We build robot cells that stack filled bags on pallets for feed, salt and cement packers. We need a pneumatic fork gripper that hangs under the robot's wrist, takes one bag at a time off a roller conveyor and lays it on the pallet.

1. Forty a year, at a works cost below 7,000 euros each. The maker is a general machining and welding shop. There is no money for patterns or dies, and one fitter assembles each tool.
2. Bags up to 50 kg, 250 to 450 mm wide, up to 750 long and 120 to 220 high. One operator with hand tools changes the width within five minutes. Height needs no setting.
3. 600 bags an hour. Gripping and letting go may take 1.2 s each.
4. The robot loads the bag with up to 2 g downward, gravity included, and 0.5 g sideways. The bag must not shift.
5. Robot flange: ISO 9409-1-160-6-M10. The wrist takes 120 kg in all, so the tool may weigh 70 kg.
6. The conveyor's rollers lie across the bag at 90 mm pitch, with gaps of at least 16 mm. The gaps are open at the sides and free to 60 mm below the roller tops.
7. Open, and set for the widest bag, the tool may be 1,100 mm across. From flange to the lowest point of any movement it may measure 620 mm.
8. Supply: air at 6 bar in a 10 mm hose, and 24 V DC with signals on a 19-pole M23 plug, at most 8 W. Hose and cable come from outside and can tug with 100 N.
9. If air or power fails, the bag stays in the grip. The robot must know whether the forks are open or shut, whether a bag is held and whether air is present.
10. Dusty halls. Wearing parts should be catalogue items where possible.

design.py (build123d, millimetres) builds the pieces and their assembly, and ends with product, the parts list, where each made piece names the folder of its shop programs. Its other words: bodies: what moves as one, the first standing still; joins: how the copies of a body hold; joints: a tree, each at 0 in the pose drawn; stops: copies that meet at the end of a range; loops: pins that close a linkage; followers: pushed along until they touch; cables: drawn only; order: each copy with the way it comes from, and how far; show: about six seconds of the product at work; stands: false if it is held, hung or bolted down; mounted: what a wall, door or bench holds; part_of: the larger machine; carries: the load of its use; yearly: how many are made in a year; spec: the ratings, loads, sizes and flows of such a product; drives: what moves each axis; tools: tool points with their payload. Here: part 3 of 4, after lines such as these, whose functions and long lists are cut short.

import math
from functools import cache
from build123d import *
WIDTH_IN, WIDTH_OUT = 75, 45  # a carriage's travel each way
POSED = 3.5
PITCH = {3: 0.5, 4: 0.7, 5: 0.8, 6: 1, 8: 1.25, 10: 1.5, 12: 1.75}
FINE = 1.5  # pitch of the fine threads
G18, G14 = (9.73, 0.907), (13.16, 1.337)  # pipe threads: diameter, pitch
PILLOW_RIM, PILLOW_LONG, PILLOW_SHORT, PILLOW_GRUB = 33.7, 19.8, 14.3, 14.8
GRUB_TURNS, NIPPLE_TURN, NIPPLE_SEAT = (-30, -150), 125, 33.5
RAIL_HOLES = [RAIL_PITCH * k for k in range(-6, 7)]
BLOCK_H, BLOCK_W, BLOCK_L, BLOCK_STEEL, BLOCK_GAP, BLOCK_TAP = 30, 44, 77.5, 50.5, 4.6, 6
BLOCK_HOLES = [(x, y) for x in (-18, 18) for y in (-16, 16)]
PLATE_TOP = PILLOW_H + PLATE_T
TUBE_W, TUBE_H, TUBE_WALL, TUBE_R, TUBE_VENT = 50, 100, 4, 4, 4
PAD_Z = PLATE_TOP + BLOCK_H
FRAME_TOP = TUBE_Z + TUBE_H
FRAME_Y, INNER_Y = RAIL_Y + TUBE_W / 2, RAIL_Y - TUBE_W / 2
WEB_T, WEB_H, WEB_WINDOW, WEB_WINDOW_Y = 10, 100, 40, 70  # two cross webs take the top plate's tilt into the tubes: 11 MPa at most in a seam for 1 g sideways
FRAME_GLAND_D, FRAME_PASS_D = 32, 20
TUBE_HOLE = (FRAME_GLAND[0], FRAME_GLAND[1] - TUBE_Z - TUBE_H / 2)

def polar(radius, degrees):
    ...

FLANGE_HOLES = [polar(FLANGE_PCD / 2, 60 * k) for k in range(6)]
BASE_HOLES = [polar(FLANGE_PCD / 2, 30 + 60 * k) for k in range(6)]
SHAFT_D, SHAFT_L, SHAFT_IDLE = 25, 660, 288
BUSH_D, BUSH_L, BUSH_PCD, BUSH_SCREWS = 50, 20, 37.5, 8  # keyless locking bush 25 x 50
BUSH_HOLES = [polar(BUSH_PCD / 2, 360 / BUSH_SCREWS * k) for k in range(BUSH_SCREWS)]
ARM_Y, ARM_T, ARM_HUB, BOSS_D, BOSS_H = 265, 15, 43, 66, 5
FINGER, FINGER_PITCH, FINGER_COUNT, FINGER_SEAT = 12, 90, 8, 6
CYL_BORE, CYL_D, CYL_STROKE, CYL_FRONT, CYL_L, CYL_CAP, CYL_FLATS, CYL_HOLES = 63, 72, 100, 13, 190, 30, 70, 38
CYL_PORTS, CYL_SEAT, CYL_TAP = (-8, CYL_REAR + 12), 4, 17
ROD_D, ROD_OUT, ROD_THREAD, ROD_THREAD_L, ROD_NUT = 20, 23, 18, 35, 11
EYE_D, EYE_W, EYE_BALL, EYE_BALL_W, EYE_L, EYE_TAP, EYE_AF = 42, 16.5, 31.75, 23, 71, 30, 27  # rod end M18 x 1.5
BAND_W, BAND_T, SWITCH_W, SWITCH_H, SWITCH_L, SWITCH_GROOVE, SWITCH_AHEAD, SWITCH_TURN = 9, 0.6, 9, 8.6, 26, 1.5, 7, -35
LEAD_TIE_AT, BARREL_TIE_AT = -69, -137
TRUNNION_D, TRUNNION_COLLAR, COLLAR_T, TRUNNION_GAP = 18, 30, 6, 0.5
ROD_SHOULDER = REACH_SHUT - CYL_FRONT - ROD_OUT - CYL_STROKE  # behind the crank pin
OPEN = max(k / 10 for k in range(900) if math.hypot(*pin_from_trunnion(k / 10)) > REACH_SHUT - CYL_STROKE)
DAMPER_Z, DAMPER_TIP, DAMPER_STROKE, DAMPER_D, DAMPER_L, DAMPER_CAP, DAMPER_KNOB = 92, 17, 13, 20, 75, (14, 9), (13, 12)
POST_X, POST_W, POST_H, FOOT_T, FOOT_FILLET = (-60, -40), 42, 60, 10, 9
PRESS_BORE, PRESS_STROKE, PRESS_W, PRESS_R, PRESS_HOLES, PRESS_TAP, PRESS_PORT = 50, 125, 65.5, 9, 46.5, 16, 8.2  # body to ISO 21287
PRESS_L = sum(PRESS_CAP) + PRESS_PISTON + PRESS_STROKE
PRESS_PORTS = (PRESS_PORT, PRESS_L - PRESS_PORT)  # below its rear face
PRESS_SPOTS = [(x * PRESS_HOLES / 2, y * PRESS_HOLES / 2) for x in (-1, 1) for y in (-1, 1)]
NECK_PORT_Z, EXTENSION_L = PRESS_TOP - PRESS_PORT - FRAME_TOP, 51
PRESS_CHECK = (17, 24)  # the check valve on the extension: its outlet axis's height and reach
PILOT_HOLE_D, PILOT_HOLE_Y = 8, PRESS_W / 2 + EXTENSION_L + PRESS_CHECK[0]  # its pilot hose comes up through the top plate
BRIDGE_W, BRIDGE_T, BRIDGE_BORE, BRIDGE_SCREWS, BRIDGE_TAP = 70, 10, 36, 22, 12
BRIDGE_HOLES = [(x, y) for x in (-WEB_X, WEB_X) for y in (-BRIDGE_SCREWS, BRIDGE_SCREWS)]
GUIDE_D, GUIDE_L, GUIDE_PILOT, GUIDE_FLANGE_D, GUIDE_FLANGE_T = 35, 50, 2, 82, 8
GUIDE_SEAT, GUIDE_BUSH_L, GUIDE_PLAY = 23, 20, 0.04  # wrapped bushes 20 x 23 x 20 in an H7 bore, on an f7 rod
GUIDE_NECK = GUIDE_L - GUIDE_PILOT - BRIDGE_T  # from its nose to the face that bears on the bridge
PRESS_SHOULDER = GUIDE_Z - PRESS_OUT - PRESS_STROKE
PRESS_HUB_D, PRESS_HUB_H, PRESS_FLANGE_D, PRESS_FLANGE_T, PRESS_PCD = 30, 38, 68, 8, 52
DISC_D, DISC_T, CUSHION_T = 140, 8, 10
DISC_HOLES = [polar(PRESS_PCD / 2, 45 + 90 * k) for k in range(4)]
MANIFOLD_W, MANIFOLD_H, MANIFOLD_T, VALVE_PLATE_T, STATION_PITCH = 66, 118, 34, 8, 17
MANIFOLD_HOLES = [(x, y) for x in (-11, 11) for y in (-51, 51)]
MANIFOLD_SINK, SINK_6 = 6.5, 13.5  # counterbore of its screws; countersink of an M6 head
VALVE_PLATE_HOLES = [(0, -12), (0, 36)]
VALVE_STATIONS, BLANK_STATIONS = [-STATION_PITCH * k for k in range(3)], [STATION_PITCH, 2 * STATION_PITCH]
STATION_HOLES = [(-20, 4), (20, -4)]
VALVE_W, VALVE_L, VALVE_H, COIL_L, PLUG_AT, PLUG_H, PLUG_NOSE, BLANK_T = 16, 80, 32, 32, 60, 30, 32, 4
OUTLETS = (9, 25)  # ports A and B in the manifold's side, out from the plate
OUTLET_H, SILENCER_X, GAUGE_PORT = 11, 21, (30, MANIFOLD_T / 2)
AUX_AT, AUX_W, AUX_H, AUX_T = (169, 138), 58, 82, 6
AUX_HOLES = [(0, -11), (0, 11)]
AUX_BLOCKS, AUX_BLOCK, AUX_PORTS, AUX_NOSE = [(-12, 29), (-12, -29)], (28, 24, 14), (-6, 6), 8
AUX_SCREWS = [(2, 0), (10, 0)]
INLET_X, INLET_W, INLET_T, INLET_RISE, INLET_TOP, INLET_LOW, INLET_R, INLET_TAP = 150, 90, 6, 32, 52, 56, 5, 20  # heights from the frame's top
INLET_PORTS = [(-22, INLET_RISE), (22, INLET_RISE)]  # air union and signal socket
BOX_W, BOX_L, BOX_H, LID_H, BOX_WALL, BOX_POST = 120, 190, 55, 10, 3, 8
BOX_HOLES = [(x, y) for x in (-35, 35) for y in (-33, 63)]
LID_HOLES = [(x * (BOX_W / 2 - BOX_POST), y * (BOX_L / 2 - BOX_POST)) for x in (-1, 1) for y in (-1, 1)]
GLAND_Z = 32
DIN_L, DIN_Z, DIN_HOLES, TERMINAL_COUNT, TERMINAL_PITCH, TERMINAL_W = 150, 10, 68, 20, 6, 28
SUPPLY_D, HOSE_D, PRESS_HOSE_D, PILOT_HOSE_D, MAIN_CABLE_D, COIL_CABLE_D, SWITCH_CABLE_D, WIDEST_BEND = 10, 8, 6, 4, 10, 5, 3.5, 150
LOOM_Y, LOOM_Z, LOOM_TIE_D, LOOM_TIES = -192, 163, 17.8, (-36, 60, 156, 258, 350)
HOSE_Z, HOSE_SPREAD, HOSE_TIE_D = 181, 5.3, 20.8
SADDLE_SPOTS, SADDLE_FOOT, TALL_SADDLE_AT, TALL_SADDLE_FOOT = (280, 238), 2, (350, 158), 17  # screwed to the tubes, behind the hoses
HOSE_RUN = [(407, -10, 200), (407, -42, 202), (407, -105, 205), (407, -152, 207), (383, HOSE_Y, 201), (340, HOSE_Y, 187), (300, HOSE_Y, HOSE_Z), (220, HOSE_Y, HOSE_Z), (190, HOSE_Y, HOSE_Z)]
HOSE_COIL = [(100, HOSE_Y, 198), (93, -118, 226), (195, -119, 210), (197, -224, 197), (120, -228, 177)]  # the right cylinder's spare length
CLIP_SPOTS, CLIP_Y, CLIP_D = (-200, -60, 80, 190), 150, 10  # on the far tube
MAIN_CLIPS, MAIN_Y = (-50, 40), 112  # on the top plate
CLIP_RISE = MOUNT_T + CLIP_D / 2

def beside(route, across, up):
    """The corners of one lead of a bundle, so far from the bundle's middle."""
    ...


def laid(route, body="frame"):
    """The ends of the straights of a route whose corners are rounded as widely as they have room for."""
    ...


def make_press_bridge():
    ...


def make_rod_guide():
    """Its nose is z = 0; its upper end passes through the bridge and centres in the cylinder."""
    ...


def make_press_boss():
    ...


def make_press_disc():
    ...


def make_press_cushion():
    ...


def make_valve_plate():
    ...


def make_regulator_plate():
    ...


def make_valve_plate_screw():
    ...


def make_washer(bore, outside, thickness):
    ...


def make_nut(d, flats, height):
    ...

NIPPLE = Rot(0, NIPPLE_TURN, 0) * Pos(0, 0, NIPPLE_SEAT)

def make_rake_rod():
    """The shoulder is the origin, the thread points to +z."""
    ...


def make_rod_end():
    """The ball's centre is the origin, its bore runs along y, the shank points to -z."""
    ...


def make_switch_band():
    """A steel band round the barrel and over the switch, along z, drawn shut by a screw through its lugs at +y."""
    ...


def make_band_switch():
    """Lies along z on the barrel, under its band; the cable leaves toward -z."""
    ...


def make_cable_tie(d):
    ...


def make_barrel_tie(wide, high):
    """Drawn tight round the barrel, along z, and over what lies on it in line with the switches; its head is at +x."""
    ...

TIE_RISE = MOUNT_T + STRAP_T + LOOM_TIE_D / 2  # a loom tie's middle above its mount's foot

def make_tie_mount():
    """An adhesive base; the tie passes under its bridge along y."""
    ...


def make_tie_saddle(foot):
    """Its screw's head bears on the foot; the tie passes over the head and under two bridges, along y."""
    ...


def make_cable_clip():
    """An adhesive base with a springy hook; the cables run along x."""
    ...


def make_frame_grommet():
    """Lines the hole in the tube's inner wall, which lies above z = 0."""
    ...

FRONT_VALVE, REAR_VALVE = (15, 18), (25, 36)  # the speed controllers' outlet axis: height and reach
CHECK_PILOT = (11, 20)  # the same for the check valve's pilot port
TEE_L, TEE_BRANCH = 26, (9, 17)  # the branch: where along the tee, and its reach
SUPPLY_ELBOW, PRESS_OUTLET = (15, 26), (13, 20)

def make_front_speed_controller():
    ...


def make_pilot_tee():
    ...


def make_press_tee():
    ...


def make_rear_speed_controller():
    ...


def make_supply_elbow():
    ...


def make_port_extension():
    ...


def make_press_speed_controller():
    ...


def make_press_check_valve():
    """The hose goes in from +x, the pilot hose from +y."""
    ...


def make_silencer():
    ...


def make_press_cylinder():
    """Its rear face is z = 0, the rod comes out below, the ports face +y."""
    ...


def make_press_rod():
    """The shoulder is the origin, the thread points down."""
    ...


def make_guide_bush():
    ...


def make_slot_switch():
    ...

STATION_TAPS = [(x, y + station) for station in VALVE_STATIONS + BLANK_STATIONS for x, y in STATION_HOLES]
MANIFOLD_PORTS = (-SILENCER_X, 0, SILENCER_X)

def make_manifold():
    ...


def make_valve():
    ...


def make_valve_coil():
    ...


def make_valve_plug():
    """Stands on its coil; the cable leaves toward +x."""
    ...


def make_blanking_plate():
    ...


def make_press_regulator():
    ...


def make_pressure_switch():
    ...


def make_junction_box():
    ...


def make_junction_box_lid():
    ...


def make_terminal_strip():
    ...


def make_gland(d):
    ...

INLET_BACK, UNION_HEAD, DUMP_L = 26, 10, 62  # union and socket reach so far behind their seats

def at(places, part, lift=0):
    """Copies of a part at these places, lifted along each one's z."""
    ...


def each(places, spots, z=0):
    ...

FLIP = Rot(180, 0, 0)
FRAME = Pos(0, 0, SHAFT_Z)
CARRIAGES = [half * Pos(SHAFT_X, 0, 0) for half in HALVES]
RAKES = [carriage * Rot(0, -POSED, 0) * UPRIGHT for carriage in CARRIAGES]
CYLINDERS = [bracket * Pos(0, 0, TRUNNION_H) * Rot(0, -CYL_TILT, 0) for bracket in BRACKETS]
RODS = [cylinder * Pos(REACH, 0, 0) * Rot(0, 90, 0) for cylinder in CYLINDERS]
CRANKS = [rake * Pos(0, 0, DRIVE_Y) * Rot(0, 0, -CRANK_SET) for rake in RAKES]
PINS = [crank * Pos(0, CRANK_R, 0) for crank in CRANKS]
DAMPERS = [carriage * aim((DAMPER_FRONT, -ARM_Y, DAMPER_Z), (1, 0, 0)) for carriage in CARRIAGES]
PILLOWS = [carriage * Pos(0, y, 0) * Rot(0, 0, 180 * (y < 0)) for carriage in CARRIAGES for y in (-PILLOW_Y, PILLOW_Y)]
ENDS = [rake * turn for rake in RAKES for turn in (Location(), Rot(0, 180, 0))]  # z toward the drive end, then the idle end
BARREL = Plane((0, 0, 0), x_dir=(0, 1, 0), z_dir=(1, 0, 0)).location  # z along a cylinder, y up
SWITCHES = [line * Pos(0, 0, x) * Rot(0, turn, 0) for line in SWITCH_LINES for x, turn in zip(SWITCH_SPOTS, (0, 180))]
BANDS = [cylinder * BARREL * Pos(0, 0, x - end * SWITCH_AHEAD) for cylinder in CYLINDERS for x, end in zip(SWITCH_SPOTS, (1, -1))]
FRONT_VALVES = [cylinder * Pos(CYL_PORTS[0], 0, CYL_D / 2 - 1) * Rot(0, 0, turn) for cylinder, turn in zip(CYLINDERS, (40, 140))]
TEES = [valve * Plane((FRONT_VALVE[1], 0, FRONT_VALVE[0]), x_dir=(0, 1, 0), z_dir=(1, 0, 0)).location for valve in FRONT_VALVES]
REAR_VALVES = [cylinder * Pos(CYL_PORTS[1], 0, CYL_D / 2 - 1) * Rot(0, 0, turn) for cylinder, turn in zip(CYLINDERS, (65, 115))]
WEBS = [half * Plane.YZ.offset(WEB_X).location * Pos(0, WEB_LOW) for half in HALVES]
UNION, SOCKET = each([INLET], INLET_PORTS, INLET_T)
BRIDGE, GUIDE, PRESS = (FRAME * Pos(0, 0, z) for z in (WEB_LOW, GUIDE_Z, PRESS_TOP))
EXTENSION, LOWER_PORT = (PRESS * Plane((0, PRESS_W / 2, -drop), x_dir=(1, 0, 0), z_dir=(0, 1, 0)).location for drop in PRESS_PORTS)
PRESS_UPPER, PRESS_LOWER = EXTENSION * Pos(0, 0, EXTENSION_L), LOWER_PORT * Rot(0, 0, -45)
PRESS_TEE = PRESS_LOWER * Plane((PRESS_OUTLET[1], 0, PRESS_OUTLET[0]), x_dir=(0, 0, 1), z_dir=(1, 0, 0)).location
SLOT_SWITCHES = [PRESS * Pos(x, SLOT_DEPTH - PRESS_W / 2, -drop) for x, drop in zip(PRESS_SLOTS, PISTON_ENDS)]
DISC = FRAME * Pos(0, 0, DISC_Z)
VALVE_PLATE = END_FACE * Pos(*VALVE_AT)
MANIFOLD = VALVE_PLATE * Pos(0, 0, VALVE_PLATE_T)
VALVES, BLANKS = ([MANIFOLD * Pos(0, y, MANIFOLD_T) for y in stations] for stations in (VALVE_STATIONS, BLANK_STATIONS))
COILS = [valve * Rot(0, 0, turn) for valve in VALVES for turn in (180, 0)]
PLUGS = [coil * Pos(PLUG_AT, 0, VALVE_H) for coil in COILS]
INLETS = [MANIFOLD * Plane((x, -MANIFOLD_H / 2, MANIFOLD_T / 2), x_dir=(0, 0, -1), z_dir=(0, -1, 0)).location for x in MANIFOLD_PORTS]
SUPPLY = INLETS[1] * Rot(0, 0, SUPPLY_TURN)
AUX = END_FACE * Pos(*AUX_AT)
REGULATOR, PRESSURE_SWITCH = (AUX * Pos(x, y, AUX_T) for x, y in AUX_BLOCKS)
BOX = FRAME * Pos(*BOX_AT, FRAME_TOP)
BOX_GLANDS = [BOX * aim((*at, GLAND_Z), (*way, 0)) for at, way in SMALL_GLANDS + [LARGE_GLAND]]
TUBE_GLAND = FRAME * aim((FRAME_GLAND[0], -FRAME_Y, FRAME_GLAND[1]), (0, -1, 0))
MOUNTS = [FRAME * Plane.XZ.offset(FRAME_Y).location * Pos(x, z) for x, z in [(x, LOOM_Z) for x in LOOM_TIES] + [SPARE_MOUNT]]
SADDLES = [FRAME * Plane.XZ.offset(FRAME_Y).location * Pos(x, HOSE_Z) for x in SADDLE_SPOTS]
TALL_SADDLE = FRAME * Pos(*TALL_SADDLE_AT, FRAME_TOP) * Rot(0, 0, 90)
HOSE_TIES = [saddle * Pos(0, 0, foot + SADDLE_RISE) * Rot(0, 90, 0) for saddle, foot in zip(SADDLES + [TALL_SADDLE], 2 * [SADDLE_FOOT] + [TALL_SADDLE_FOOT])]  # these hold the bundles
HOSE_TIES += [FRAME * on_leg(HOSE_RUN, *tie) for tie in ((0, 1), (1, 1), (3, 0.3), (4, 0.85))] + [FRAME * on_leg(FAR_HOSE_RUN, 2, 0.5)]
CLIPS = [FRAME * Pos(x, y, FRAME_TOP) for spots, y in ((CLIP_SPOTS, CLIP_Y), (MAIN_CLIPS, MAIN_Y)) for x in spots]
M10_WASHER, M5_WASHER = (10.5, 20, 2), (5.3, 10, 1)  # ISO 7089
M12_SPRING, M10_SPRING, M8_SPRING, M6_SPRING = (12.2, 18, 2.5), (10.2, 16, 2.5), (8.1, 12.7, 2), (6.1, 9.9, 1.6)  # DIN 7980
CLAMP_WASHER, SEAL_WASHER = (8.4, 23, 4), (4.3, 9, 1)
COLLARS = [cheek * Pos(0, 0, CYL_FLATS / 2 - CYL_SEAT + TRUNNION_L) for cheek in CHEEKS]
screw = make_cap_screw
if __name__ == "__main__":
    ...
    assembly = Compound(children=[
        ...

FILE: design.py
        *at(COLLARS, screw(12, 35), COLLAR_T + M12_SPRING[2]),  # Trunnion screw
        *at(BANDS, make_switch_band()),  # Switch band
        *at(SWITCHES, make_band_switch()),  # Band switch
        *at([cylinder * BARREL for cylinder in CYLINDERS], make_barrel_tie(SWITCH_W, SWITCH_H), BARREL_TIE_AT),  # Barrel tie
        *at([cylinder * BARREL for cylinder in CYLINDERS], make_barrel_tie(2 * SWITCH_CABLE_D, SWITCH_CABLE_D), LEAD_TIE_AT),  # Lead tie
        *at(FRONT_VALVES, make_front_speed_controller()),  # Front speed controller
        *at(TEES, make_pilot_tee()),  # Pilot tee
        *at(REAR_VALVES, make_rear_speed_controller()),  # Rear speed controller
        *at(RODS, make_rake_rod(), -ROD_SHOULDER),  # Rake rod
        *at(RODS, make_nut(ROD_THREAD, EYE_AF, ROD_NUT), -EYE_L - ROD_NUT),  # Rod nut
        *at(RODS, make_rod_end()),  # Rod end
        PRESS * make_press_cylinder(),  # Press cylinder-1
        BRIDGE * make_press_bridge(),  # Press bridge-1
        *at([place * FLIP for place in each([BRIDGE], BRIDGE_HOLES, -BRIDGE_T)], screw(5, 20)),  # Bridge screw
        GUIDE * make_rod_guide(),  # Rod guide-1
        *at([GUIDE, GUIDE * Pos(0, 0, GUIDE_L - GUIDE_BUSH_L)], make_guide_bush()),  # Guide bush
        *at([place * FLIP for place in each([GUIDE], PRESS_SPOTS, GUIDE_NECK - GUIDE_FLANGE_T)], screw(8, 30)),  # Press screw
        EXTENSION * make_port_extension(),  # Port extension-1
        PRESS_UPPER * make_press_check_valve(),  # Press check valve-1
        PRESS_LOWER * make_press_speed_controller(),  # Press speed controller-1
        PRESS_TEE * make_press_tee(),  # Press tee-1
        *at(SLOT_SWITCHES, make_slot_switch()),  # Slot switch
        FRAME * Pos(0, 0, PRESS_SHOULDER) * make_press_rod(),  # Press rod-1
        DISC * Pos(0, 0, PRESS_HUB_H) * make_nut(ROD_THREAD, EYE_AF, ROD_NUT),  # Press nut-1
        DISC * make_press_boss(),  # Press boss-1
        DISC * make_press_disc(),  # Press disc-1
        DISC * Pos(0, 0, -DISC_T) * make_press_cushion(),  # Press cushion-1
        *at(each([DISC], DISC_HOLES, PRESS_FLANGE_T), make_washer(*M5_WASHER)),  # Disc washer
        *at(each([DISC], DISC_HOLES, PRESS_FLANGE_T), screw(5, 16), M5_WASHER[2]),  # Disc screw
        VALVE_PLATE * make_valve_plate(),  # Valve plate-1
        *at(each([VALVE_PLATE], VALVE_PLATE_HOLES, VALVE_PLATE_T), make_valve_plate_screw()),  # Valve plate screw
        MANIFOLD * make_manifold(),  # Manifold-1
        *at(each([MANIFOLD], MANIFOLD_HOLES, MANIFOLD_T - MANIFOLD_SINK), screw(5, 35)),  # Manifold screw
        *at(VALVES, make_valve()),  # Valve
        *at([coil * Pos(VALVE_L / 2, 0, 0) for coil in COILS], make_valve_coil()),  # Valve coil
        *at(PLUGS, make_valve_plug()),  # Valve plug
        *at(each(VALVES, STATION_HOLES, VALVE_H - 7), screw(3, 30)),  # Valve screw
        *at(BLANKS, make_blanking_plate()),  # Blanking plate
        *at(each(BLANKS, STATION_HOLES, BLANK_T), screw(3, 10)),  # Blanking screw
        *at(INLETS[::2], make_silencer()),  # Silencer
        SUPPLY * make_supply_elbow(),  # Supply elbow-1
        AUX * make_regulator_plate(),  # Regulator plate-1
        *at(each([AUX], AUX_HOLES, AUX_T), screw(6, 14)),  # Regulator plate screw
        REGULATOR * make_press_regulator(),  # Press regulator-1
        PRESSURE_SWITCH * make_pressure_switch(),  # Pressure switch-1
        *at(each([REGULATOR, PRESSURE_SWITCH], AUX_SCREWS, AUX_BLOCK[2] - 3.5), screw(3, 16)),  # Regulator screw
        BOX * make_junction_box(),  # Junction box-1
        *at(each([BOX], BOX_HOLES, BOX_WALL), make_washer(*SEAL_WASHER)),  # Box washer
        *at(each([BOX], BOX_HOLES, BOX_WALL), screw(4, 10), SEAL_WASHER[2]),  # Box screw
        BOX * Pos(0, 0, DIN_Z) * make_terminal_strip(),  # Terminal strip-1
        *at(each([BOX], [(0, -DIN_HOLES), (0, DIN_HOLES)], DIN_Z + 1), screw(4, 8)),  # Terminal screw
        BOX * Pos(0, 0, BOX_H) * make_junction_box_lid(),  # Junction box lid-1
        *at(each([BOX], LID_HOLES, BOX_H + LID_H - 4), screw(4, 16)),  # Lid screw
        *at(BOX_GLANDS[:3], make_gland(20)),  # Small gland
        *at(BOX_GLANDS[:3], make_nut(20, 26, 5), -BOX_WALL - 5),  # Small gland nut
        BOX_GLANDS[3] * make_gland(25),  # Large gland-1
        BOX_GLANDS[3] * Pos(0, 0, -BOX_WALL - 5) * make_nut(25, 32, 5),  # Large gland nut-1
        TUBE_GLAND * make_gland(FRAME_GLAND_D),  # Frame gland-1
        TUBE_GLAND * Pos(0, 0, -TUBE_W) * make_frame_grommet(),  # Frame grommet-1
        *at(CLIPS, make_cable_clip()),  # Cable clip
        *at(MOUNTS, make_tie_mount()),  # Tie mount
        *at([mount * Pos(0, 0, TIE_RISE) * Rot(0, 90, 0) * Rot(0, 0, 140) for mount in MOUNTS[:-1]], make_cable_tie(LOOM_TIE_D)),  # Loom tie
        *at(SADDLES, make_tie_saddle(SADDLE_FOOT)),  # Tie saddle
        *at(SADDLES, screw(4, 8), SADDLE_FOOT),  # Saddle screw
        TALL_SADDLE * make_tie_saddle(TALL_SADDLE_FOOT),  # Tall saddle-1

        TALL_SADDLE * Pos(0, 0, TALL_SADDLE_FOOT) * screw(4, 25),  # Tall saddle screw-1
        *at(HOSE_TIES, make_cable_tie(HOSE_TIE_D)),  # Hose tie
    ])

# ---------------------------------------------------------------- product
CREAM, NICKEL, BRIGHT, BLUE = "#e4e0cf paint", "nickel", "aluminium", "#0a62d6 paint"
ALU, HARD_ALU, STEEL = "aluminium 6061-T6", "aluminium 7075-T6", "mild steel S235"
TOUGH_STEEL = "alloy steel 42CrMo4"  # bought quenched and tempered, about 30 HRC
FINGER_STEEL = "stainless steel 304"  # as cold-drawn bright bar, 400 MPa proof stress
WHITE, GREY, BLACK = "#eceef0 plastic", "#a9abad plastic", "black plastic"


def spot(place, *point):
    return [round(v, 3) for v in (place * Pos(*(point or (0, 0, 0)))).position]


def way(place, *vector):
    return [round(v, 5) for v in (place * Pos(*vector)).position - place.position]


def made(name, material, finish, *threads):
    return {name: {"folder": name.lower().replace(" ", "_"), "material": material, "finish": finish, **({"threads": list(threads)} if threads else {})}}


def unit(bought, material, finish, grams, *threads):
    return {"bought": bought, "material": material, "finish": finish, "grams": grams, **({"threads": list(threads)} if threads else {})}


def standard(bought, *names, finish="zinc steel"):
    return {name: {"bought": bought, "finish": finish} for name in names}


def male(d, start, end, pitch=None):
    return {"male": True, "d": d, "pitch": pitch or PITCH[d], "from": list(start), "to": list(end)}


def female(d, start, end, pitch=None):
    return {**male(d, start, end, pitch), "male": False}


def tapped(d, spots, top, depth):
    return [female(d, (x, y, top), (x, y, top - depth)) for x, y in spots]


def stud(d, pitch, length):
    return male(d, (0, 0, 0), (0, 0, -length), pitch)


def nut(d, pitch, height):
    return female(d, (0, 0, 0), (0, 0, height), pitch)


PILLOW = "blue cast pillow block with a sealed UC205 ball bearing insert, bore 25"
LOCKING_BUSH = "keyless taper clamp bush 25 x 50 x 20, 8 screws M6, 400 N m"  # over four times a bag's moment, 1.8 times a stalled cylinder's
RAKE_CYLINDER = "round air cylinder, bore 63, stroke 100, double-acting, magnetic piston, rubber end cushions, 10 bar"
PRESS_CYLINDER = "compact air cylinder, bore 50, stroke 125, extended rod 20 with M18 x 1.5, double-acting, magnetic piston, 10 bar"
ROD_END = "rod end, female M18 x 1.5, bore 18"
DAMPER = "adjustable hydraulic shock absorber M20 x 1.5, stroke 13, 60 J a stroke, 50 kJ/h, with return spring and steel cap"
VALVE = "solenoid valve 5/2, 600 l/min, two coils 24 V DC 1 W, with plugs"
BAND_SWITCH = "magnetic cylinder switch 24 V DC PNP with its band clamp for a 72 barrel"
ENCLOSURE = "enclosure 190 x 120 x 65, IP65, with brass inserts and a gasketed lid"  # drilled for its glands by the supplier

pieces = {
    **made("Adapter", ALU, BRIGHT), **made("Inlet plate", ALU, BRIGHT, *[female(INLET_TAP, (x, y, INLET_T), (x, y, 0), FINE) for x, y in INLET_PORTS]),
    **made("Near tube", ALU, CREAM, female(FRAME_GLAND_D, *[(TUBE_HOLE[0], y - TUBE_W / 2, TUBE_HOLE[1]) for y in (0, TUBE_WALL)], FINE)),
    **made("Far tube", ALU, CREAM), **made("Valve end plate", ALU, CREAM), **made("Box end plate", ALU, CREAM), **made("Cross web", ALU, CREAM),
    **made("Top plate", ALU, CREAM), **made("Box shelf", ALU, CREAM), **made("Rail pad", ALU, CREAM), **made("End stop", ALU, BRIGHT), **made("Lock angle", STEEL, "#b79a3e zinc steel"),
    **made("Carriage plate", HARD_ALU, NICKEL), **made("Outrigger rib", HARD_ALU, NICKEL),
    **made("Damper bracket", HARD_ALU, NICKEL, female(DAMPER_D, *[(x, -ARM_Y, DAMPER_Z - PLATE_TOP) for x in POST_X], FINE)),
    **made("Trunnion bracket", STEEL, NICKEL), **made("Trunnion bush", "phosphor bronze", "bronze"), **made("Trunnion pin", "steel C45", NICKEL),
    **made("Shaft", "hardened shaft steel", "chrome"), **made("Spacer sleeve", ALU, "black anodised aluminium"),
    **made("Drive arm", HARD_ALU, NICKEL), **made("Idle arm", HARD_ALU, NICKEL), **made("Horn", TOUGH_STEEL, NICKEL), **made("Crank", HARD_ALU, NICKEL),
    **made("Crank pin", TOUGH_STEEL, "blackened steel"), **made("Finger bar", ALU, BLUE), **made("Finger", FINGER_STEEL, "stainless steel"),
    **made("Press boss", ALU, BRIGHT, nut(ROD_THREAD, FINE, PRESS_HUB_H)), **made("Press disc", ALU, BRIGHT), **made("Press cushion", "rubber NR", "#a39a45 rubber"),
    **made("Press bridge", ALU, BRIGHT), **made("Rod guide", ALU, BRIGHT), **made("Valve plate", ALU, BRIGHT), **made("Regulator plate", ALU, BRIGHT),

    **standard("ISO4762 M3x10", "Blanking screw"), **standard("ISO4762 M3x16", "Regulator screw"), **standard("ISO4762 M3x30", "Valve screw"),
    **standard("ISO4762 M4x8", "Terminal screw", "Saddle screw"), **standard("ISO4762 M4x10", "Box screw"), **standard("ISO4762 M4x16", "Lid screw"), **standard("ISO4762 M4x25", "Tall saddle screw"),
    **standard("ISO4762 M5x12", "Angle screw", "Inlet screw"), **standard("ISO4762 M5x16", "Disc screw"), **standard("ISO4762 M5x18", "Block screw"), **standard("ISO4762 M5x20", "Rail screw", "Bridge screw"),
    **standard("ISO4762 M5x25", "Finger screw"), **standard("ISO4762 M5x35", "Manifold screw"), **standard("ISO4762 M5x50", "End stop screw"),
    **standard("ISO4762 M6x14", "Regulator plate screw"), **standard("ISO10642 M6x16", "Valve plate screw"), **standard("ISO4762 M6x20", "Damper screw"),
    **standard("ISO4762 M6x25", "Horn screw"), **standard("ISO4762 M6x30", "Rib screw"),
    **standard("ISO4762 M8x16", "Lock screw"), **standard("ISO4762 M8x22", "Bracket screw"), **standard("ISO4762 M8x30", "Press screw"), **standard("ISO4762 M8x45", "Bar screw"),
    **standard("ISO4762 M10x30", "Pillow screw"), **standard("ISO4762 M10x40", "Base screw"), **standard("ISO4762 M12x35", "Trunnion screw"),
    "Flange screw": {"bought": "ISO4762 M10x25", "finish": "zinc steel", "hosted": True},
    **standard("ISO4026 M6x5", "Grub screw", finish="blackened steel"), **standard("ISO4026 M6x16", "Stop screw", finish="blackened steel"),
    **standard("ISO7040 M10", "Base nut"),
    **standard("ISO7089 M5", "Block washer", "Angle washer", "Disc washer"), **standard("ISO7089 M10", "Flange washer", "Base washer", "Base screw washer", "Pillow washer"),
    **standard("ISO2338 10x20", "Flange dowel", finish="steel"), **standard("ISO2338 8x20", "Base dowel", finish="steel"),
    "Pillow spring washer": unit("spring lock washer M10, DIN 7980, square section, 10.2 x 16 x 2.5", "spring steel", "zinc steel", 2.3),
    **dict.fromkeys(("Bar washer", "Bracket washer"), unit("spring lock washer M8, DIN 7980, square section, 8.1 x 12.7 x 2", "spring steel", "zinc steel", 1.2)),
    "Trunnion washer": unit("spring lock washer M12, DIN 7980, square section, 12.2 x 18 x 2.5", "spring steel", "zinc steel", 2.6),
    "Lock washer": unit("hardened clamping washer M8, DIN 6340, 8.4 x 23 x 4", "steel", "blackened steel", 11),
    "Box washer": unit("nylon sealing washer M4, 4.3 x 9 x 1", "PA6", WHITE, 0.1),
    "Horn washer": unit("spring lock washer M6, DIN 7980, square section, 6.1 x 9.9 x 1.6", "spring steel", "zinc steel", 0.6),
    "Circlip": {**unit("shaft circlip DIN 471 18 x 1.2, groove 17 x 1.3", "spring steel", "blackened steel", 1.1), "flexible": True},
    **dict.fromkeys(("Rod nut", "Press nut"), unit("thin nut M18 x 1.5", "steel", "zinc steel", 32, nut(ROD_THREAD, FINE, ROD_NUT))),
    "Damper nut": unit("lock nut M20 x 1.5, 24 across flats", "steel", "blackened steel", 9, nut(DAMPER_D, FINE, 6)),

    "Rail": unit("profile rail, size 20, 752 long, holes 60 apart", "bearing steel", "steel", 1660),
    "Runner block": unit("runner block for a size 20 profile rail, 44 wide, 30 high", "bearing steel", "#3a3a3c paint", 300, *tapped(5, BLOCK_HOLES, BLOCK_H, BLOCK_TAP)),
    "Pillow block": unit(PILLOW, "cast iron", "#0b45a8 paint", 610, female(6, spot(NIPPLE), spot(NIPPLE, 0, 0, -6))),
    "Grease nipple": unit("straight grease nipple M6", "brass", "brass", 3, stud(6, 1, 5)),
    "Pillow block outer ring": unit(PILLOW, "bearing steel", "blackened steel", 105),
    "Pillow block inner ring": unit(PILLOW, "bearing steel", "steel", 86, *[female(6, (*polar(SHAFT_D / 2, turn), PILLOW_GRUB), (*polar(PILLOW_RIM / 2, turn), PILLOW_GRUB)) for turn in GRUB_TURNS]),
    "Locking bush": unit(LOCKING_BUSH, "steel", "steel", 170, *tapped(6, BUSH_HOLES, 0, BUSH_L)),
    "Locking bush screws": unit(LOCKING_BUSH, "steel", "blackened steel", 50, *[male(6, (x, y, 0), (x, y, 2 - BUSH_L)) for x, y in BUSH_HOLES]),
    "Rake cylinder": unit(RAKE_CYLINDER, "aluminium", "#9fa09b paint", 950,
                          *[female(12, (0, side * (CYL_FLATS / 2 - CYL_SEAT), 0), (0, side * (CYL_FLATS / 2 - CYL_SEAT - CYL_TAP), 0)) for side in (-1, 1)],
                          *[female(G14[0], (x, 0, CYL_D / 2 - 1), (x, 0, CYL_D / 2 - 11), G14[1]) for x in CYL_PORTS]),
    "Rake rod": unit(RAKE_CYLINDER, "steel", "chrome", 620, male(ROD_THREAD, (0, 0, 0), (0, 0, ROD_THREAD_L), FINE)),
    "Rod end": unit(ROD_END, "steel", "zinc steel", 220, female(ROD_THREAD, (0, 0, -EYE_L), (0, 0, EYE_TAP - EYE_L), FINE)),
    "Rod end ball": unit(ROD_END, "bearing steel", "chrome", 70),
    "Damper": unit(DAMPER, "steel", "#6d6558 paint", 160, stud(DAMPER_D, FINE, DAMPER_L)),
    "Damper plunger": unit(DAMPER, "steel", "blackened steel", 28),
    "Switch band": {**unit(BAND_SWITCH, "stainless steel", "stainless steel", 14), "flexible": True},
    "Band switch": unit(BAND_SWITCH, "PBT", BLACK, 4),
    **dict.fromkeys(("Barrel tie", "Lead tie"), {**unit("cable tie 3.6 x 290", "PA6", BLACK, 1), "flexible": True}),
    "Loom tie": {**unit("cable tie 3.6 x 120", "PA6", BLACK, 0.4), "flexible": True},
    "Hose tie": {**unit("cable tie 3.6 x 150", "PA6", BLACK, 0.4), "flexible": True},
    "Tie mount": unit("self-adhesive cable tie mount 19 x 19", "PA6", "#ddd8c0 plastic", 0.6),
    "Tie saddle": unit("screw-on cable tie saddle 16 x 10, for M4", "PA6", BLACK, 1),
    "Tall saddle": unit("screw-on stand-off cable tie saddle 16 x 10, 24 high, for M4", "PA6", BLACK, 3),
    "Neck plug": {**unit("snap-in hole plug for a 24 mm hole, 10 mm wall", "PA6", BLACK, 1.7), "flexible": True},
    "Front speed controller": unit("speed controller G1/4 to G1/8, nickel-plated elbow", "brass", NICKEL, 55, stud(*G14, 7),
                                   female(G18[0], *[(FRONT_VALVE[1] - deep, 0, FRONT_VALVE[0]) for deep in (0, 8)], G18[1])),
    "Pilot tee": unit("push-in run tee G1/8, tube 8, branch for tube 4", "brass", "brass", 22, stud(*G18, 6)),
    "Rear speed controller": unit("speed controller with pilot-operated check valve and bleed button G1/4, tube 8, pilot tube 4", "PBT", "#4a4448 plastic", 75, stud(*G14, 7)),
    "Press cylinder": unit(PRESS_CYLINDER, "aluminium", BRIGHT, 1030, *tapped(8, PRESS_SPOTS, -PRESS_L, -PRESS_TAP),
                           *[female(G18[0], (0, PRESS_W / 2, -drop), (0, PRESS_W / 2 - 7.5, -drop), G18[1]) for drop in PRESS_PORTS]),
    "Press rod": unit(PRESS_CYLINDER, "steel", "chrome", 630, stud(ROD_THREAD, FINE, ROD_THREAD_L)),
    "Guide bush": unit("wrapped composite bush 20 x 23 x 20", "mild steel strip with sintered bronze and PTFE lining", "tin-plated steel", 15.2),
    "Port extension": unit("hexagon extension G1/8, male to female, 51 long", "brass", NICKEL, 52, stud(*G18, 7), female(G18[0], (0, 0, EXTENSION_L), (0, 0, EXTENSION_L - 9), G18[1])),
    "Press check valve": unit("speed controller with pilot-operated check valve and bleed button G1/8, tube 6, pilot tube 4", "PBT", "#4a4448 plastic", 30, stud(*G18, 7)),
    "Press speed controller": unit("speed controller G1/8 to G1/8, elbow", "brass", NICKEL, 25, stud(*G18, 7),
                                   female(G18[0], *[(PRESS_OUTLET[1] - deep, 0, PRESS_OUTLET[0]) for deep in (0, 8)], G18[1])),
    "Press tee": unit("push-in run tee G1/8, tube 6, branch for tube 4", "brass", "brass", 17, stud(*G18, 6)),
    "Slot switch": unit("magnetic slot switch 24 V DC PNP, with clamp screw", "PBT", BLACK, 2),

    "Air union": unit("bulkhead push-in union M20 x 1.5, G1/4 to tube 10", "brass", NICKEL, 60, stud(INLET_TAP, FINE, 11), female(G14[0], (0, 0, UNION_HEAD), (0, 0, 0), G14[1])),
    "Dump valve": unit("hand slide valve 3/2, venting, G1/4, tube 10", "aluminium", "#c0281e paint", 70, stud(*G14, 8)),
    "Signal socket": unit("panel socket M23 with M20 x 1.5 fixing thread, 19 poles, keyed, 63 V 4 A", "brass", NICKEL, 70, stud(INLET_TAP, FINE, 11)),
    "Manifold": unit("valve manifold, 5 stations, G1/4, push-in outlets for tube 8 and 6", "aluminium", "#d9dadb paint", 610, *tapped(3, STATION_TAPS, MANIFOLD_T, 7),
                     *[female(G14[0], (x, -MANIFOLD_H / 2, MANIFOLD_T / 2), (x, 9 - MANIFOLD_H / 2, MANIFOLD_T / 2), G14[1]) for x in MANIFOLD_PORTS]),
    "Valve": unit(VALVE, "aluminium", WHITE, 85),
    "Valve coil": unit(VALVE, "PBT", "#c9cacb plastic", 25),
    "Valve plug": unit(VALVE, "PA6", GREY, 10),
    "Blanking plate": unit("blanking plate for one manifold station, with gasket", "aluminium", "#d9dadb paint", 9),
    "Silencer": unit("silencer G1/4", "HDPE", WHITE, 6, stud(*G14, 7)),
    "Supply elbow": unit("push-in elbow G1/4, tube 10", "brass", "brass", 40, stud(*G14, 7)),
    "Press regulator": unit("miniature pressure regulator with reverse flow, tube 6, 1 to 8 bar", "PBT", "#6f7078 plastic", 25),
    "Pressure switch": unit("pressure switch 24 V DC PNP, tube 4, 0 to 10 bar", "PBT", "#6f7078 plastic", 20),
    "Junction box": unit(ENCLOSURE, "ABS", "#8b9ab4 plastic", 190, *tapped(4, LID_HOLES, BOX_H, 13), *tapped(4, [(0, -DIN_HOLES), (0, DIN_HOLES)], DIN_Z, 8)),
    "Junction box lid": unit(ENCLOSURE, "ABS", "#8b9ab4 plastic", 90),
    "Terminal strip": unit("terminal strip, 20 ways, 1.5 mm2, on a 15 mm rail", "PA6", GREY, 135),
    "Small gland": unit("cable gland M20 x 1.5", "PA6", WHITE, 10, stud(20, FINE, 9)),
    "Small gland nut": unit("gland lock nut M20 x 1.5", "PA6", WHITE, 2, nut(20, FINE, 5)),
    "Large gland": unit("cable gland M25 x 1.5", "PA6", WHITE, 16, stud(25, FINE, 9)),
    "Large gland nut": unit("gland lock nut M25 x 1.5", "PA6", WHITE, 3, nut(25, FINE, 5)),
    "Frame gland": unit("split cable gland M32 x 1.5, 48 across flats", "PA6", WHITE, 30, stud(FRAME_GLAND_D, FINE, 9)),
    "Frame grommet": {**unit("push-in rubber grommet for a 20 mm hole, 20 x 15, 4 mm panel", "rubber", "black rubber", 2.3), "flexible": True},
    "Cable clip": unit("self-adhesive cable clip 19 x 19, for a 10 mm bundle", "PA6", "#ddd8c0 plastic", 1),
}


def some(name, *numbers):
    return [f"{name}-{k}" for k in numbers]


def every(name, count):
    return some(name, *range(1, count + 1))


def half(side, counts):
    """The copies of one half, the right (0) or the left (1), from how many of each piece a half has."""
    return [f"{name}-{side * count + k + 1}" for name, count in counts.items() for k in range(count)]


PER_HALF = {
    "carriage": {"Carriage plate": 1, "Runner block": 4, "Block washer": 16, "Block screw": 16, "Lock washer": 2, "Lock screw": 2, "Outrigger rib": 1, "Rib screw": 4,
                 "Pillow block": 2, "Grease nipple": 2, "Pillow block outer ring": 2, "Pillow washer": 4, "Pillow spring washer": 4, "Pillow screw": 4,
                 "Trunnion bracket": 1, "Bracket washer": 4, "Bracket screw": 4, "Trunnion bush": 2, "Damper bracket": 1, "Damper screw": 4, "Damper": 1, "Damper nut": 1},
    "rake": {"Shaft": 1, "Pillow block inner ring": 2, "Grub screw": 4, "Spacer sleeve": 2, "Drive arm": 1, "Idle arm": 1, "Crank": 1, "Locking bush": 3, "Locking bush screws": 3,
             "Horn": 1, "Horn washer": 2, "Horn screw": 2, "Finger bar": 2, "Bar washer": 4, "Bar screw": 4, "Finger": FINGER_COUNT, "Finger screw": 2 * FINGER_COUNT,
             "Crank pin": 1, "Circlip": 1, "Rod end ball": 1},
    "cylinder": {"Rake cylinder": 1, "Trunnion pin": 2, "Trunnion washer": 2, "Trunnion screw": 2, "Switch band": 2, "Band switch": 2, "Barrel tie": 1, "Lead tie": 1,
                 "Front speed controller": 1, "Pilot tee": 1, "Rear speed controller": 1},
    "rod": {"Rake rod": 1, "Rod nut": 1, "Rod end": 1},
    "plunger": {"Damper plunger": 1},
}
COUNT = {name: count for counts in PER_HALF.values() for name, count in counts.items()}
SIDES = ("right", "left")


def put(copies, source, travel):
    return {"put": [copies] if isinstance(copies, str) else copies, "from": list(source), "travel": travel}


UP, DOWN, RIGHT, LEFT, FAR, NEAR = (0, 0, 1), (0, 0, -1), (1, 0, 0), (-1, 0, 0), (0, 1, 0), (0, -1, 0)
bodies = {"frame": ["Adapter-1"], "press": ["Press rod-1", "Press nut-1", "Press boss-1", "Press disc-1", "Press cushion-1", *every("Disc washer", 4), *every("Disc screw", 4)]}
joints = [{"name": "press", "type": "slide", "on": "frame", "moves": "press", "at": spot(FRAME, 0, 0, PRESS_SHOULDER), "axis": list(UP), "range": [0, PRESS_STROKE]}]
stops = [{"joint": "press", "at": end, "between": ["Press rod-1", "Press cylinder-1"]} for end in (0, PRESS_STROKE)]
drives = [{"joint": "press", "by": ["Press cylinder-1", "Press rod-1"], "rated": 990, "peak": 1170, "speed": 300, "brake": False}]  # 6 bar; rated is up, peak is down, which the regulator cuts to 300 N
joins = [[tube, other, "weld"] for tube in ("Near tube-1", "Far tube-1") for other in ("Valve end plate-1", "Box end plate-1", "Top plate-1", *every("Cross web", 2))]
joins += [[web, other, "weld"] for web in every("Cross web", 2) for other in ("Top plate-1", *every("Rail pad", 2))]  # fillets of 4
joins += [["Rail pad-1", "Near tube-1", "weld"], ["Rail pad-2", "Far tube-1", "weld"]]  # in stitches that keep 20 clear of the threads in the pads' edges
joins += [["Box shelf-1", "Near tube-1", "weld"], ["Box shelf-1", "Box end plate-1", "weld"],
          ["Flange dowel-1", "Adapter-1", "press"], ["Base dowel-1", "Adapter-1", "press"], ["Press cushion-1", "Press disc-1", "glue"],
          *[[switch, "Press cylinder-1", "clamp"] for switch in every("Slot switch", 2)],
          ["Neck plug-1", "Adapter-1", "snap"], *[[bush, "Rod guide-1", "press"] for bush in every("Guide bush", 2)],
          *[[clip, "Far tube-1" if k < len(CLIP_SPOTS) else "Top plate-1", "glue"] for k, clip in enumerate(every("Cable clip", len(CLIPS)))],
          *[[tie, saddle, "tie"] for tie, saddle in zip(every("Hose tie", 3), every("Tie saddle", 2) + ["Tall saddle-1"])],
          *[[mount, "Near tube-1", "glue"] for mount in every("Tie mount", len(MOUNTS))], *[[f"Loom tie-{k + 1}", f"Tie mount-{k + 1}", "tie"] for k in range(len(LOOM_TIES))]]
loops, followers = [], []

# Screws that have no spring washer or lock nut go in with medium thread locker, except those of the width lock, the locking bushes and the plastic box.
order = [
    {"put": ["Near tube-1"]}, put("Valve end plate-1", RIGHT, 30), put("Box end plate-1", LEFT, 30), put("Far tube-1", FAR, 80),
    put(every("Cross web", 2), UP, 120), put("Top plate-1", UP, 30), put("Box shelf-1", UP, 30), put(every("Rail pad", 2), DOWN, 30),
    put(every("Rail", 2), DOWN, 30), put(every("Rail screw", 2 * len(RAIL_HOLES)), DOWN, 40),
    put(some("Runner block", 1, 3), RIGHT, 300), put(some("Runner block", 2, 4), RIGHT, 190), put(some("Runner block", 5, 7), LEFT, 300), put(some("Runner block", 6, 8), LEFT, 190),
    put(every("End stop", 4), DOWN, 50), put(every("End stop screw", 8), DOWN, 60), put(some("Stop screw", 2, 3), RIGHT, 30), put(some("Stop screw", 1, 4), LEFT, 30),
    put(every("Lock angle", 4), DOWN, 60), *[put(some(name, *picks), side, 30) for name in ("Angle washer", "Angle screw") for picks, side in (((1, 2, 3, 4), FAR), ((5, 6, 7, 8), NEAR))],
]

for side, name in enumerate(SIDES):
    carriage, rake, cylinder, crank = CARRIAGES[side], RAKES[side], CYLINDERS[side], CRANKS[side]
    out, front, back, swing = way(carriage, *RIGHT), way(carriage, *NEAR), way(carriage, *FAR), way(rake, *RIGHT)
    along, astern, above = way(cylinder, *RIGHT), way(cylinder, *LEFT), way(cylinder, *UP)

    def own(piece, *picks):
        """This half's copies of a piece: all of them, or those picked, counted from 1."""
        copies = half(side, {piece: COUNT[piece]})
        return [copies[k - 1] for k in picks] if picks else copies

    def one(piece, pick=1):
        return own(piece, pick)[0]

    bodies |= {f"{name} {body}": half(side, counts) for body, counts in PER_HALF.items()}
    joints += [
        {"name": f"{name} width", "type": "slide", "on": "frame", "moves": f"{name} carriage", "at": spot(carriage, 0, 0, PAD_Z), "axis": out, "range": [-WIDTH_IN, WIDTH_OUT],
         "holds_by": [one("Lock washer"), f"Lock angle-{2 + 2 * side}"]},
        {"name": f"{name} rake", "type": "hinge", "on": f"{name} carriage", "moves": f"{name} rake", "at": spot(carriage), "axis": front, "range": [-POSED, round(OPEN - POSED, 1)]},
        {"name": f"{name} trunnions", "type": "hinge", "on": f"{name} carriage", "moves": f"{name} cylinder", "at": spot(cylinder), "axis": front},
        {"name": f"{name} stroke", "type": "slide", "on": f"{name} cylinder", "moves": f"{name} rod", "at": spot(cylinder), "axis": along},
        {"name": f"{name} damper", "type": "slide", "on": f"{name} carriage", "moves": f"{name} plunger", "at": spot(DAMPERS[side]), "axis": out, "range": [-DAMPER_STROKE, 0]},
    ]
    loops += [{"between": [f"{name} rod", f"{name} rake"], "at": spot(PINS[side]), "axis": front}]
    followers += [{"joint": f"{name} damper", "between": [one("Damper plunger"), one("Horn")], "toward": 1}]
    stops += [{"joint": f"{name} width", "at": WIDTH_OUT, "between": [one("Carriage plate"), f"Stop screw-{2 + 2 * side}"]},
              {"joint": f"{name} width", "at": -WIDTH_IN, "between": [one("Lock screw"), f"Lock angle-{2 + 2 * side}"]},
              {"joint": f"{name} rake", "at": -POSED, "between": [one("Rake rod"), one("Rake cylinder")]},
              {"joint": f"{name} rake", "at": round(OPEN - POSED, 1), "between": [one("Rake rod"), one("Rake cylinder")]}]
    drives += [{"joint": f"{name} rake", "by": [one("Rake cylinder"), one("Rake rod")], "rated": 175, "peak": 195, "speed": 82, "brake": False}]  # 6 bar on the shortest lever; rated is opening, peak is closing
    joins += [[bush, seat, "clamp"] for bush, hub in zip(own("Locking bush"), ("Drive arm", "Idle arm", "Crank")) for seat in (one("Shaft"), one(hub))]
    joins += [[bush, one("Trunnion bracket"), "press"] for bush in own("Trunnion bush")]
    joins += [[band, one("Rake cylinder"), "clamp"] for band in own("Switch band")] + [[tie, one("Rake cylinder"), "tie"] for tie in own("Barrel tie") + own("Lead tie")]

    def whole(*parts, pick=1):
        return [one(part, pick) for part in parts]

    bearing, bush = ("Pillow block", "Pillow block outer ring", "Pillow block inner ring"), ("Locking bush", "Locking bush screws")
    order += [
        put(own("Carriage plate"), DOWN, 40), put(own("Block washer"), DOWN, 20), put(own("Block screw"), DOWN, 30), put(own("Lock washer"), UP, 150), put(own("Lock screw"), UP, 160),
        put(own("Outrigger rib"), DOWN, 30), put(own("Rib screw"), DOWN, 45),
        {"group": f"{name} shaft", "steps": [
            {"put": own("Shaft")}, put(whole(*bearing), front, 200), put(whole(*bearing, pick=2), back, 120),
            *[put(screw, way(ENDS[2 * side + k // 2], *polar(1, GRUB_TURNS[k % 2]), 0), 40) for k, screw in enumerate(own("Grub screw"))],
            *[put(nipple, way(PILLOWS[2 * side + k] * NIPPLE, *UP), 20) for k, nipple in enumerate(own("Grease nipple"))]]},
        put(f"@{name} shaft", DOWN, 100), put(own("Pillow washer"), DOWN, 70), put(own("Pillow spring washer"), DOWN, 70), put(own("Pillow screw"), DOWN, 90),
        put(one("Spacer sleeve"), front, 170), put(own("Drive arm"), front, 150), put(one("Spacer sleeve", 2), back, 80), put(own("Idle arm"), back, 60),
        {"group": f"{name} fingers", "steps": [
            {"put": own("Finger bar")}, put(own("Finger"), way(rake, *LEFT), 30), put(own("Finger screw"), swing, 40)]},
        put(f"@{name} fingers", way(rake, *LEFT), 40), put(own("Bar washer"), swing, 20), put(own("Bar screw"), swing, 60),
        put(whole(*bush), front, 140), put(whole(*bush, pick=2), back, 50),  # tightened once the bars have lined the arms up
        put(own("Horn"), swing, 60), put(own("Horn washer"), swing, 30), put(own("Horn screw"), swing, 50),
        put(own("Damper bracket"), UP, 70), put(own("Damper screw"), UP, 70), put(whole("Damper", "Damper plunger"), way(carriage, *LEFT), 100), put(own("Damper nut"), way(carriage, *LEFT), 50),
        {"group": f"{name} bracket", "steps": [{"put": own("Trunnion bracket")}, put(one("Trunnion bush"), back, 20), put(one("Trunnion bush", 2), front, 20)]},
        put(f"@{name} bracket", UP, 40), put(own("Bracket washer"), UP, 100), put(own("Bracket screw"), UP, 110),
        put(own("Crank"), front, 70),
        {"group": f"{name} drive", "steps": [
            {"put": whole("Rake cylinder", "Rake rod")}, put(own("Rod nut"), along, 40), put(whole("Rod end", "Rod end ball"), along, 40),
            put(whole("Switch band", "Band switch"), astern, 170), put(whole("Switch band", "Band switch", pick=2), astern, 80),
            {"put": whole("Barrel tie", "Lead tie"), "in_place": "tied"},
            put(whole("Front speed controller", "Rear speed controller"), above, 30), put(own("Pilot tee"), way(TEES[side], *UP), 20)]},
        put(f"@{name} drive", UP, 90),
        *[put(one(part, pick), source, 40) for pick, source in ((1, front), (2, back)) for part in ("Trunnion pin", "Trunnion washer", "Trunnion screw")],  # 25 N m, which the pins' thin ends bear
        put(own("Crank pin"), front, 60), put(own("Circlip"), back, 15),
        # timing: the rod end places the crank along the shaft; its bush is tightened last, with the rod fully out and the drive arm's outer edge held square to the carriage plate
        put(whole(*bush, pick=3), front, 60),
    ]

order += [
    put("Valve plate-1", RIGHT, 30), put(every("Valve plate screw", 2), RIGHT, 40),
    {"group": "valve station", "steps": [
        {"put": ["Manifold-1"]}, put("Supply elbow-1", DOWN, 30), put(every("Silencer", 2), DOWN, 50),
        *[put(some("Valve", k) + some("Valve coil", 2 * k - 1, 2 * k) + some("Valve plug", 2 * k - 1, 2 * k), RIGHT, 80) for k in (1, 2, 3)],
        put(every("Valve screw", 6), RIGHT, 80), put(every("Blanking plate", 2), RIGHT, 80), put(every("Blanking screw", 4), RIGHT, 80)]},
    put("@valve station", RIGHT, 80), put(every("Manifold screw", 4), RIGHT, 110),
    put("Regulator plate-1", RIGHT, 30), put(every("Regulator plate screw", 2), RIGHT, 30), put(["Press regulator-1", "Pressure switch-1"], RIGHT, 30), put(every("Regulator screw", 4), RIGHT, 30),
    put("Frame gland-1", NEAR, 20), put("Frame grommet-1", FAR, 12),
    {"group": "box", "steps": [
        {"put": ["Junction box-1"]},
        *[step for name, k, place in zip(3 * ["Small gland"] + ["Large gland"], (1, 2, 3, 1), BOX_GLANDS)
          for step in (put(some(name, k), way(place, *UP), 20), {"put": some(f"{name} nut", k), "path": [way(place, 0, 0, -8), [0, 0, 60]]})]]},
    put("@box", UP, 30), put(every("Box washer", 4), UP, 60), put(every("Box screw", 4), UP, 70), put("Terminal strip-1", UP, 60), put(every("Terminal screw", 2), UP, 70),
    put("Junction box lid-1", UP, 20), put(every("Lid screw", 4), UP, 30),
    {"group": "head", "steps": [{"put": ["Adapter-1"]}, put("Flange dowel-1", UP, 30), put("Base dowel-1", DOWN, 30)]},
    put("@head", UP, 30), put(every("Base screw washer", 6), DOWN, 20), put(every("Base screw", 6), DOWN, 60),
    *[{"put": some(name, k + 1), "path": [[0, 0, 18], [x * 0.6, y * 0.6, 0]]} for name in ("Base washer", "Base nut") for k, (x, y) in enumerate(BASE_HOLES)],
    {"group": "guide", "steps": [{"put": ["Rod guide-1"]}, put("Guide bush-1", DOWN, 30), put("Guide bush-2", UP, 30)]},
    {"group": "press", "steps": [
        {"put": ["Press cylinder-1", "Press rod-1"]}, put("Slot switch-1", UP, 40), put("Slot switch-2", UP, 160), put("Press speed controller-1", FAR, 20), put("Press tee-1", way(PRESS_TEE, *UP), 20),
        put("Press bridge-1", DOWN, 230), put("@guide", DOWN, 230), put(every("Press screw", 4), DOWN, 40)]},
    put("@press", DOWN, 260), put(every("Bridge screw", 4), DOWN, 60), put("Port extension-1", FAR, 90), put("Press check valve-1", FAR, 40), put("Neck plug-1", NEAR, 20),
    put("Inlet plate-1", FAR, 20), put(every("Inlet screw", 4), FAR, 20), put(["Air union-1", "Signal socket-1"], FAR, 40), put("Dump valve-1", FAR, 20),
    {"group": "pad", "steps": [{"put": ["Press disc-1"]}, put("Press cushion-1", DOWN, 20), put("Press boss-1", UP, 20), put(every("Disc washer", 4), UP, 30), put(every("Disc screw", 4), UP, 40)]},
    put("Press nut-1", DOWN, 40), put("@pad", DOWN, 30),
    put(every("Tie saddle", 2), NEAR, 20), put(every("Saddle screw", 2), NEAR, 20), put("Tall saddle-1", UP, 20), put("Tall saddle screw-1", UP, 40),
    put(every("Tie mount", len(MOUNTS)), NEAR, 20), {"put": every("Loom tie", len(LOOM_TIES)) + every("Hose tie", len(HOSE_TIES)), "in_place": "tied"},
    put(every("Cable clip", len(CLIPS)), UP, 20),
    # the finished tool is screwed to the robot's flange from below; then the robot's hose and plug go on at the inlet plate
    *[{"put": some("Flange washer", k + 1), "path": [[0, 0, -2], [x * 0.6, y * 0.6, 0]]} for k, (x, y) in enumerate(FLANGE_HOLES)], put(every("Flange screw", 6), DOWN, 110),
]

# ---------------------------------------------------------------- hoses and cables (their corners count from the shafts' height)
def lead(d, *stretches):
    """Between two stretches it hangs free."""
    return {"d": d, "finish": "black rubber", "through": sum(stretches, [])}


def port(place, *point):
    return (place * Pos(*point)).position - FRAME.position


def terminal(k, side):
    """The wire entry of a terminal, and a point before it."""
    y = TERMINAL_PITCH * (k - (TERMINAL_COUNT - 1) / 2)
    return [port(BOX, side * (TERMINAL_W / 2 + out), y, GLAND_Z) for out in (-2, 12 if side > 0 else 24)]


def outlet(station, k):
    return port(MANIFOLD, MANIFOLD_W / 2, VALVE_STATIONS[station], OUTLETS[k])


def aux_port(block, k):
    return port(block, -AUX_BLOCK[0] / 2 - 2, AUX_PORTS[k], AUX_BLOCK[2] / 2)


def leaving(start, reach):
    return [start, start + Vector(0, reach, 0)]


LEVEL, CLIP_Z = FRAME_TOP + GLAND_Z, FRAME_TOP + CLIP_RISE
COIL_RUN = [port(BOX_GLANDS[3], 0, 0, -20), (-200, -113, LEVEL), (-200, -150, 256), (-200, -226, 232), (-200, -215, 176), (-140, LOOM_Y, 172), (-70, LOOM_Y, LOOM_Z), (375, LOOM_Y, LOOM_Z)]
FAR_SWITCH_RUN = [port(BOX_GLANDS[2], 0, 0, -14), (-333, 90, LEVEL), (-290, CLIP_Y, CLIP_Z), (225, CLIP_Y, CLIP_Z)]
# The tie between a cylinder's switches holds both leads to the barrel, so that they don't flex at the switches: corners across, out from the axis and along it
LEAD_OUT, LEAD_TIED, LEAD_ASIDE = (CYL_D + SWITCH_H) / 2, (CYL_D + SWITCH_CABLE_D) / 2, SWITCH_CABLE_D / 2
BARREL_RUNS = [[(12, 50, -116), (0, 47, -96), (-LEAD_ASIDE, LEAD_TIED, -80), (-LEAD_ASIDE, LEAD_TIED, -61)],
               [(31, 46, -85), (31, 46, -50), (LEAD_ASIDE, LEAD_TIED, -50), (LEAD_ASIDE, LEAD_TIED, -100)]]

# Rails: 24 V DC, 0.4 A in all, fused at 2 A in the robot's cabinet, and 0 V come through the signal socket and the main cable to bridged terminals: 1, 16 and 17, and 2 and 18 to 20.
# Air comes at 6 bar through dump valve and union to the manifold, where the pressure switch reads it.
# A check valve in each rake cylinder's rear port keeps the rake shut if the supply or any hose fails; only pressure in the opening hose, through the tee and pilot hose, lifts it.
# One in the press's upper port keeps the pad down in the same way; pressure in the press's lower hose lifts it.
# For service the dump valve, or the cell's lock-out valve, vents manifold and hoses, so that no override can move anything; the three bleed buttons then let off the press and the rakes, which hang by their weight.
# Coils (6 x 42 mA): robot outputs 1 to 6, by terminals 3 to 8 and a two-core cable each; the cell's stop circuit cuts these outputs, and the valves then stay as they are.
# Right rake: top valve; left rake: middle valve; press: bottom valve, with the regulator in its downward line.
# Switches (7 x 10 mA): robot inputs 1 to 7 (each rake open and shut, press up and fully down, air present), by terminals 9 to 15 and a three-core cable each.
# Fully down means no bag: a bag is held when the press has left its upper switch and has not reached the lower one after 0.6 s.
cables = [
    lead(MAIN_CABLE_D, laid([port(SOCKET, 0, 0, 10 - INLET_BACK), port(SOCKET, 0, 0, MAIN_Y - FRAME_Y - INLET_T), (65, MAIN_Y, CLIP_Z), (-75, MAIN_Y, CLIP_Z), (-175, MAIN_Y, LEVEL),
                             *[port(BOX_GLANDS[1], 0, 0, out) for out in (87, 27, TERMINAL_W / 2 - BOX_W / 2)]])),
    lead(SUPPLY_D, laid([port(SUPPLY, SUPPLY_ELBOW[1] - 10, 0, SUPPLY_ELBOW[0]), port(SUPPLY, 48, 0, SUPPLY_ELBOW[0]), (346, 50, 125), (348, 50, 206), (399, 28, 201),
                         *beside(HOSE_RUN + HOSE_COIL, HOSE_SPREAD, 0)[1:-4], (102, -127, 243), port(UNION, 0, 0, -289), port(UNION, 0, 0, 10 - INLET_BACK)])),
    lead(PRESS_HOSE_D, laid([*leaving(outlet(2, 0), 120), *leaving(aux_port(REGULATOR, 0), -46)[::-1]])),
    lead(PRESS_HOSE_D, laid([*leaving(aux_port(REGULATOR, 1), -47), (392, 94, 214), (330, 71, 202), port(PRESS_UPPER, 210, 0, PRESS_CHECK[0]), port(PRESS_UPPER, PRESS_CHECK[1] - 8, 0, PRESS_CHECK[0])])),
    lead(PRESS_HOSE_D, laid([*leaving(outlet(2, 1), 122), (412, 88, 202), (345, 70, 203), (300, WEB_WINDOW_Y, 130), port(WEBS[0], WEB_WINDOW_Y, WEB_H / 2, -15),
                             *[port(PRESS_TEE, 0, 0, TEE_L + out) for out in (28, -10)]])),
    lead(PILOT_HOSE_D, laid([*[port(PRESS_TEE, TEE_BRANCH[1] + out, 0, TEE_BRANCH[0]) for out in (-10, 20)], (0, PILOT_HOLE_Y, 134),
                             port(PRESS_UPPER, 0, CHECK_PILOT[1] - 10, PRESS_CHECK[0])])),
    lead(PILOT_HOSE_D, laid([*leaving(port(MANIFOLD, MANIFOLD_W / 2, *GAUGE_PORT), 105), *leaving(aux_port(PRESSURE_SWITCH, 1), -29)[::-1]])),
    lead(SWITCH_CABLE_D, laid([*terminal(14, -1), (-360, -25, LEVEL), *beside(FAR_SWITCH_RUN, 2, -1), (300, 110, FRAME_TOP + 5), (361, 102, FRAME_TOP + 10), (393, 100, FRAME_TOP + 9), (390, 100, 160),
                               *leaving(aux_port(PRESSURE_SWITCH, 0), -36)[::-1]])),
]
PILOT_WAYS = [[], [(-120, -14, 58), (-150, 50, 52)]]  # about the cylinders

for name, cylinder, tee, check, between in zip(SIDES, CYLINDERS, TEES, REAR_VALVES, PILOT_WAYS):
    cables += [lead(PILOT_HOSE_D, laid([*[port(tee, TEE_BRANCH[1] + out, 0, TEE_BRANCH[0]) for out in (-10, 18)], *[port(cylinder, *corner) for corner in between],
                                        *[port(check, CHECK_PILOT[1] + out, 0, CHECK_PILOT[0]) for out in (28, -10)]], f"{name} cylinder"))]
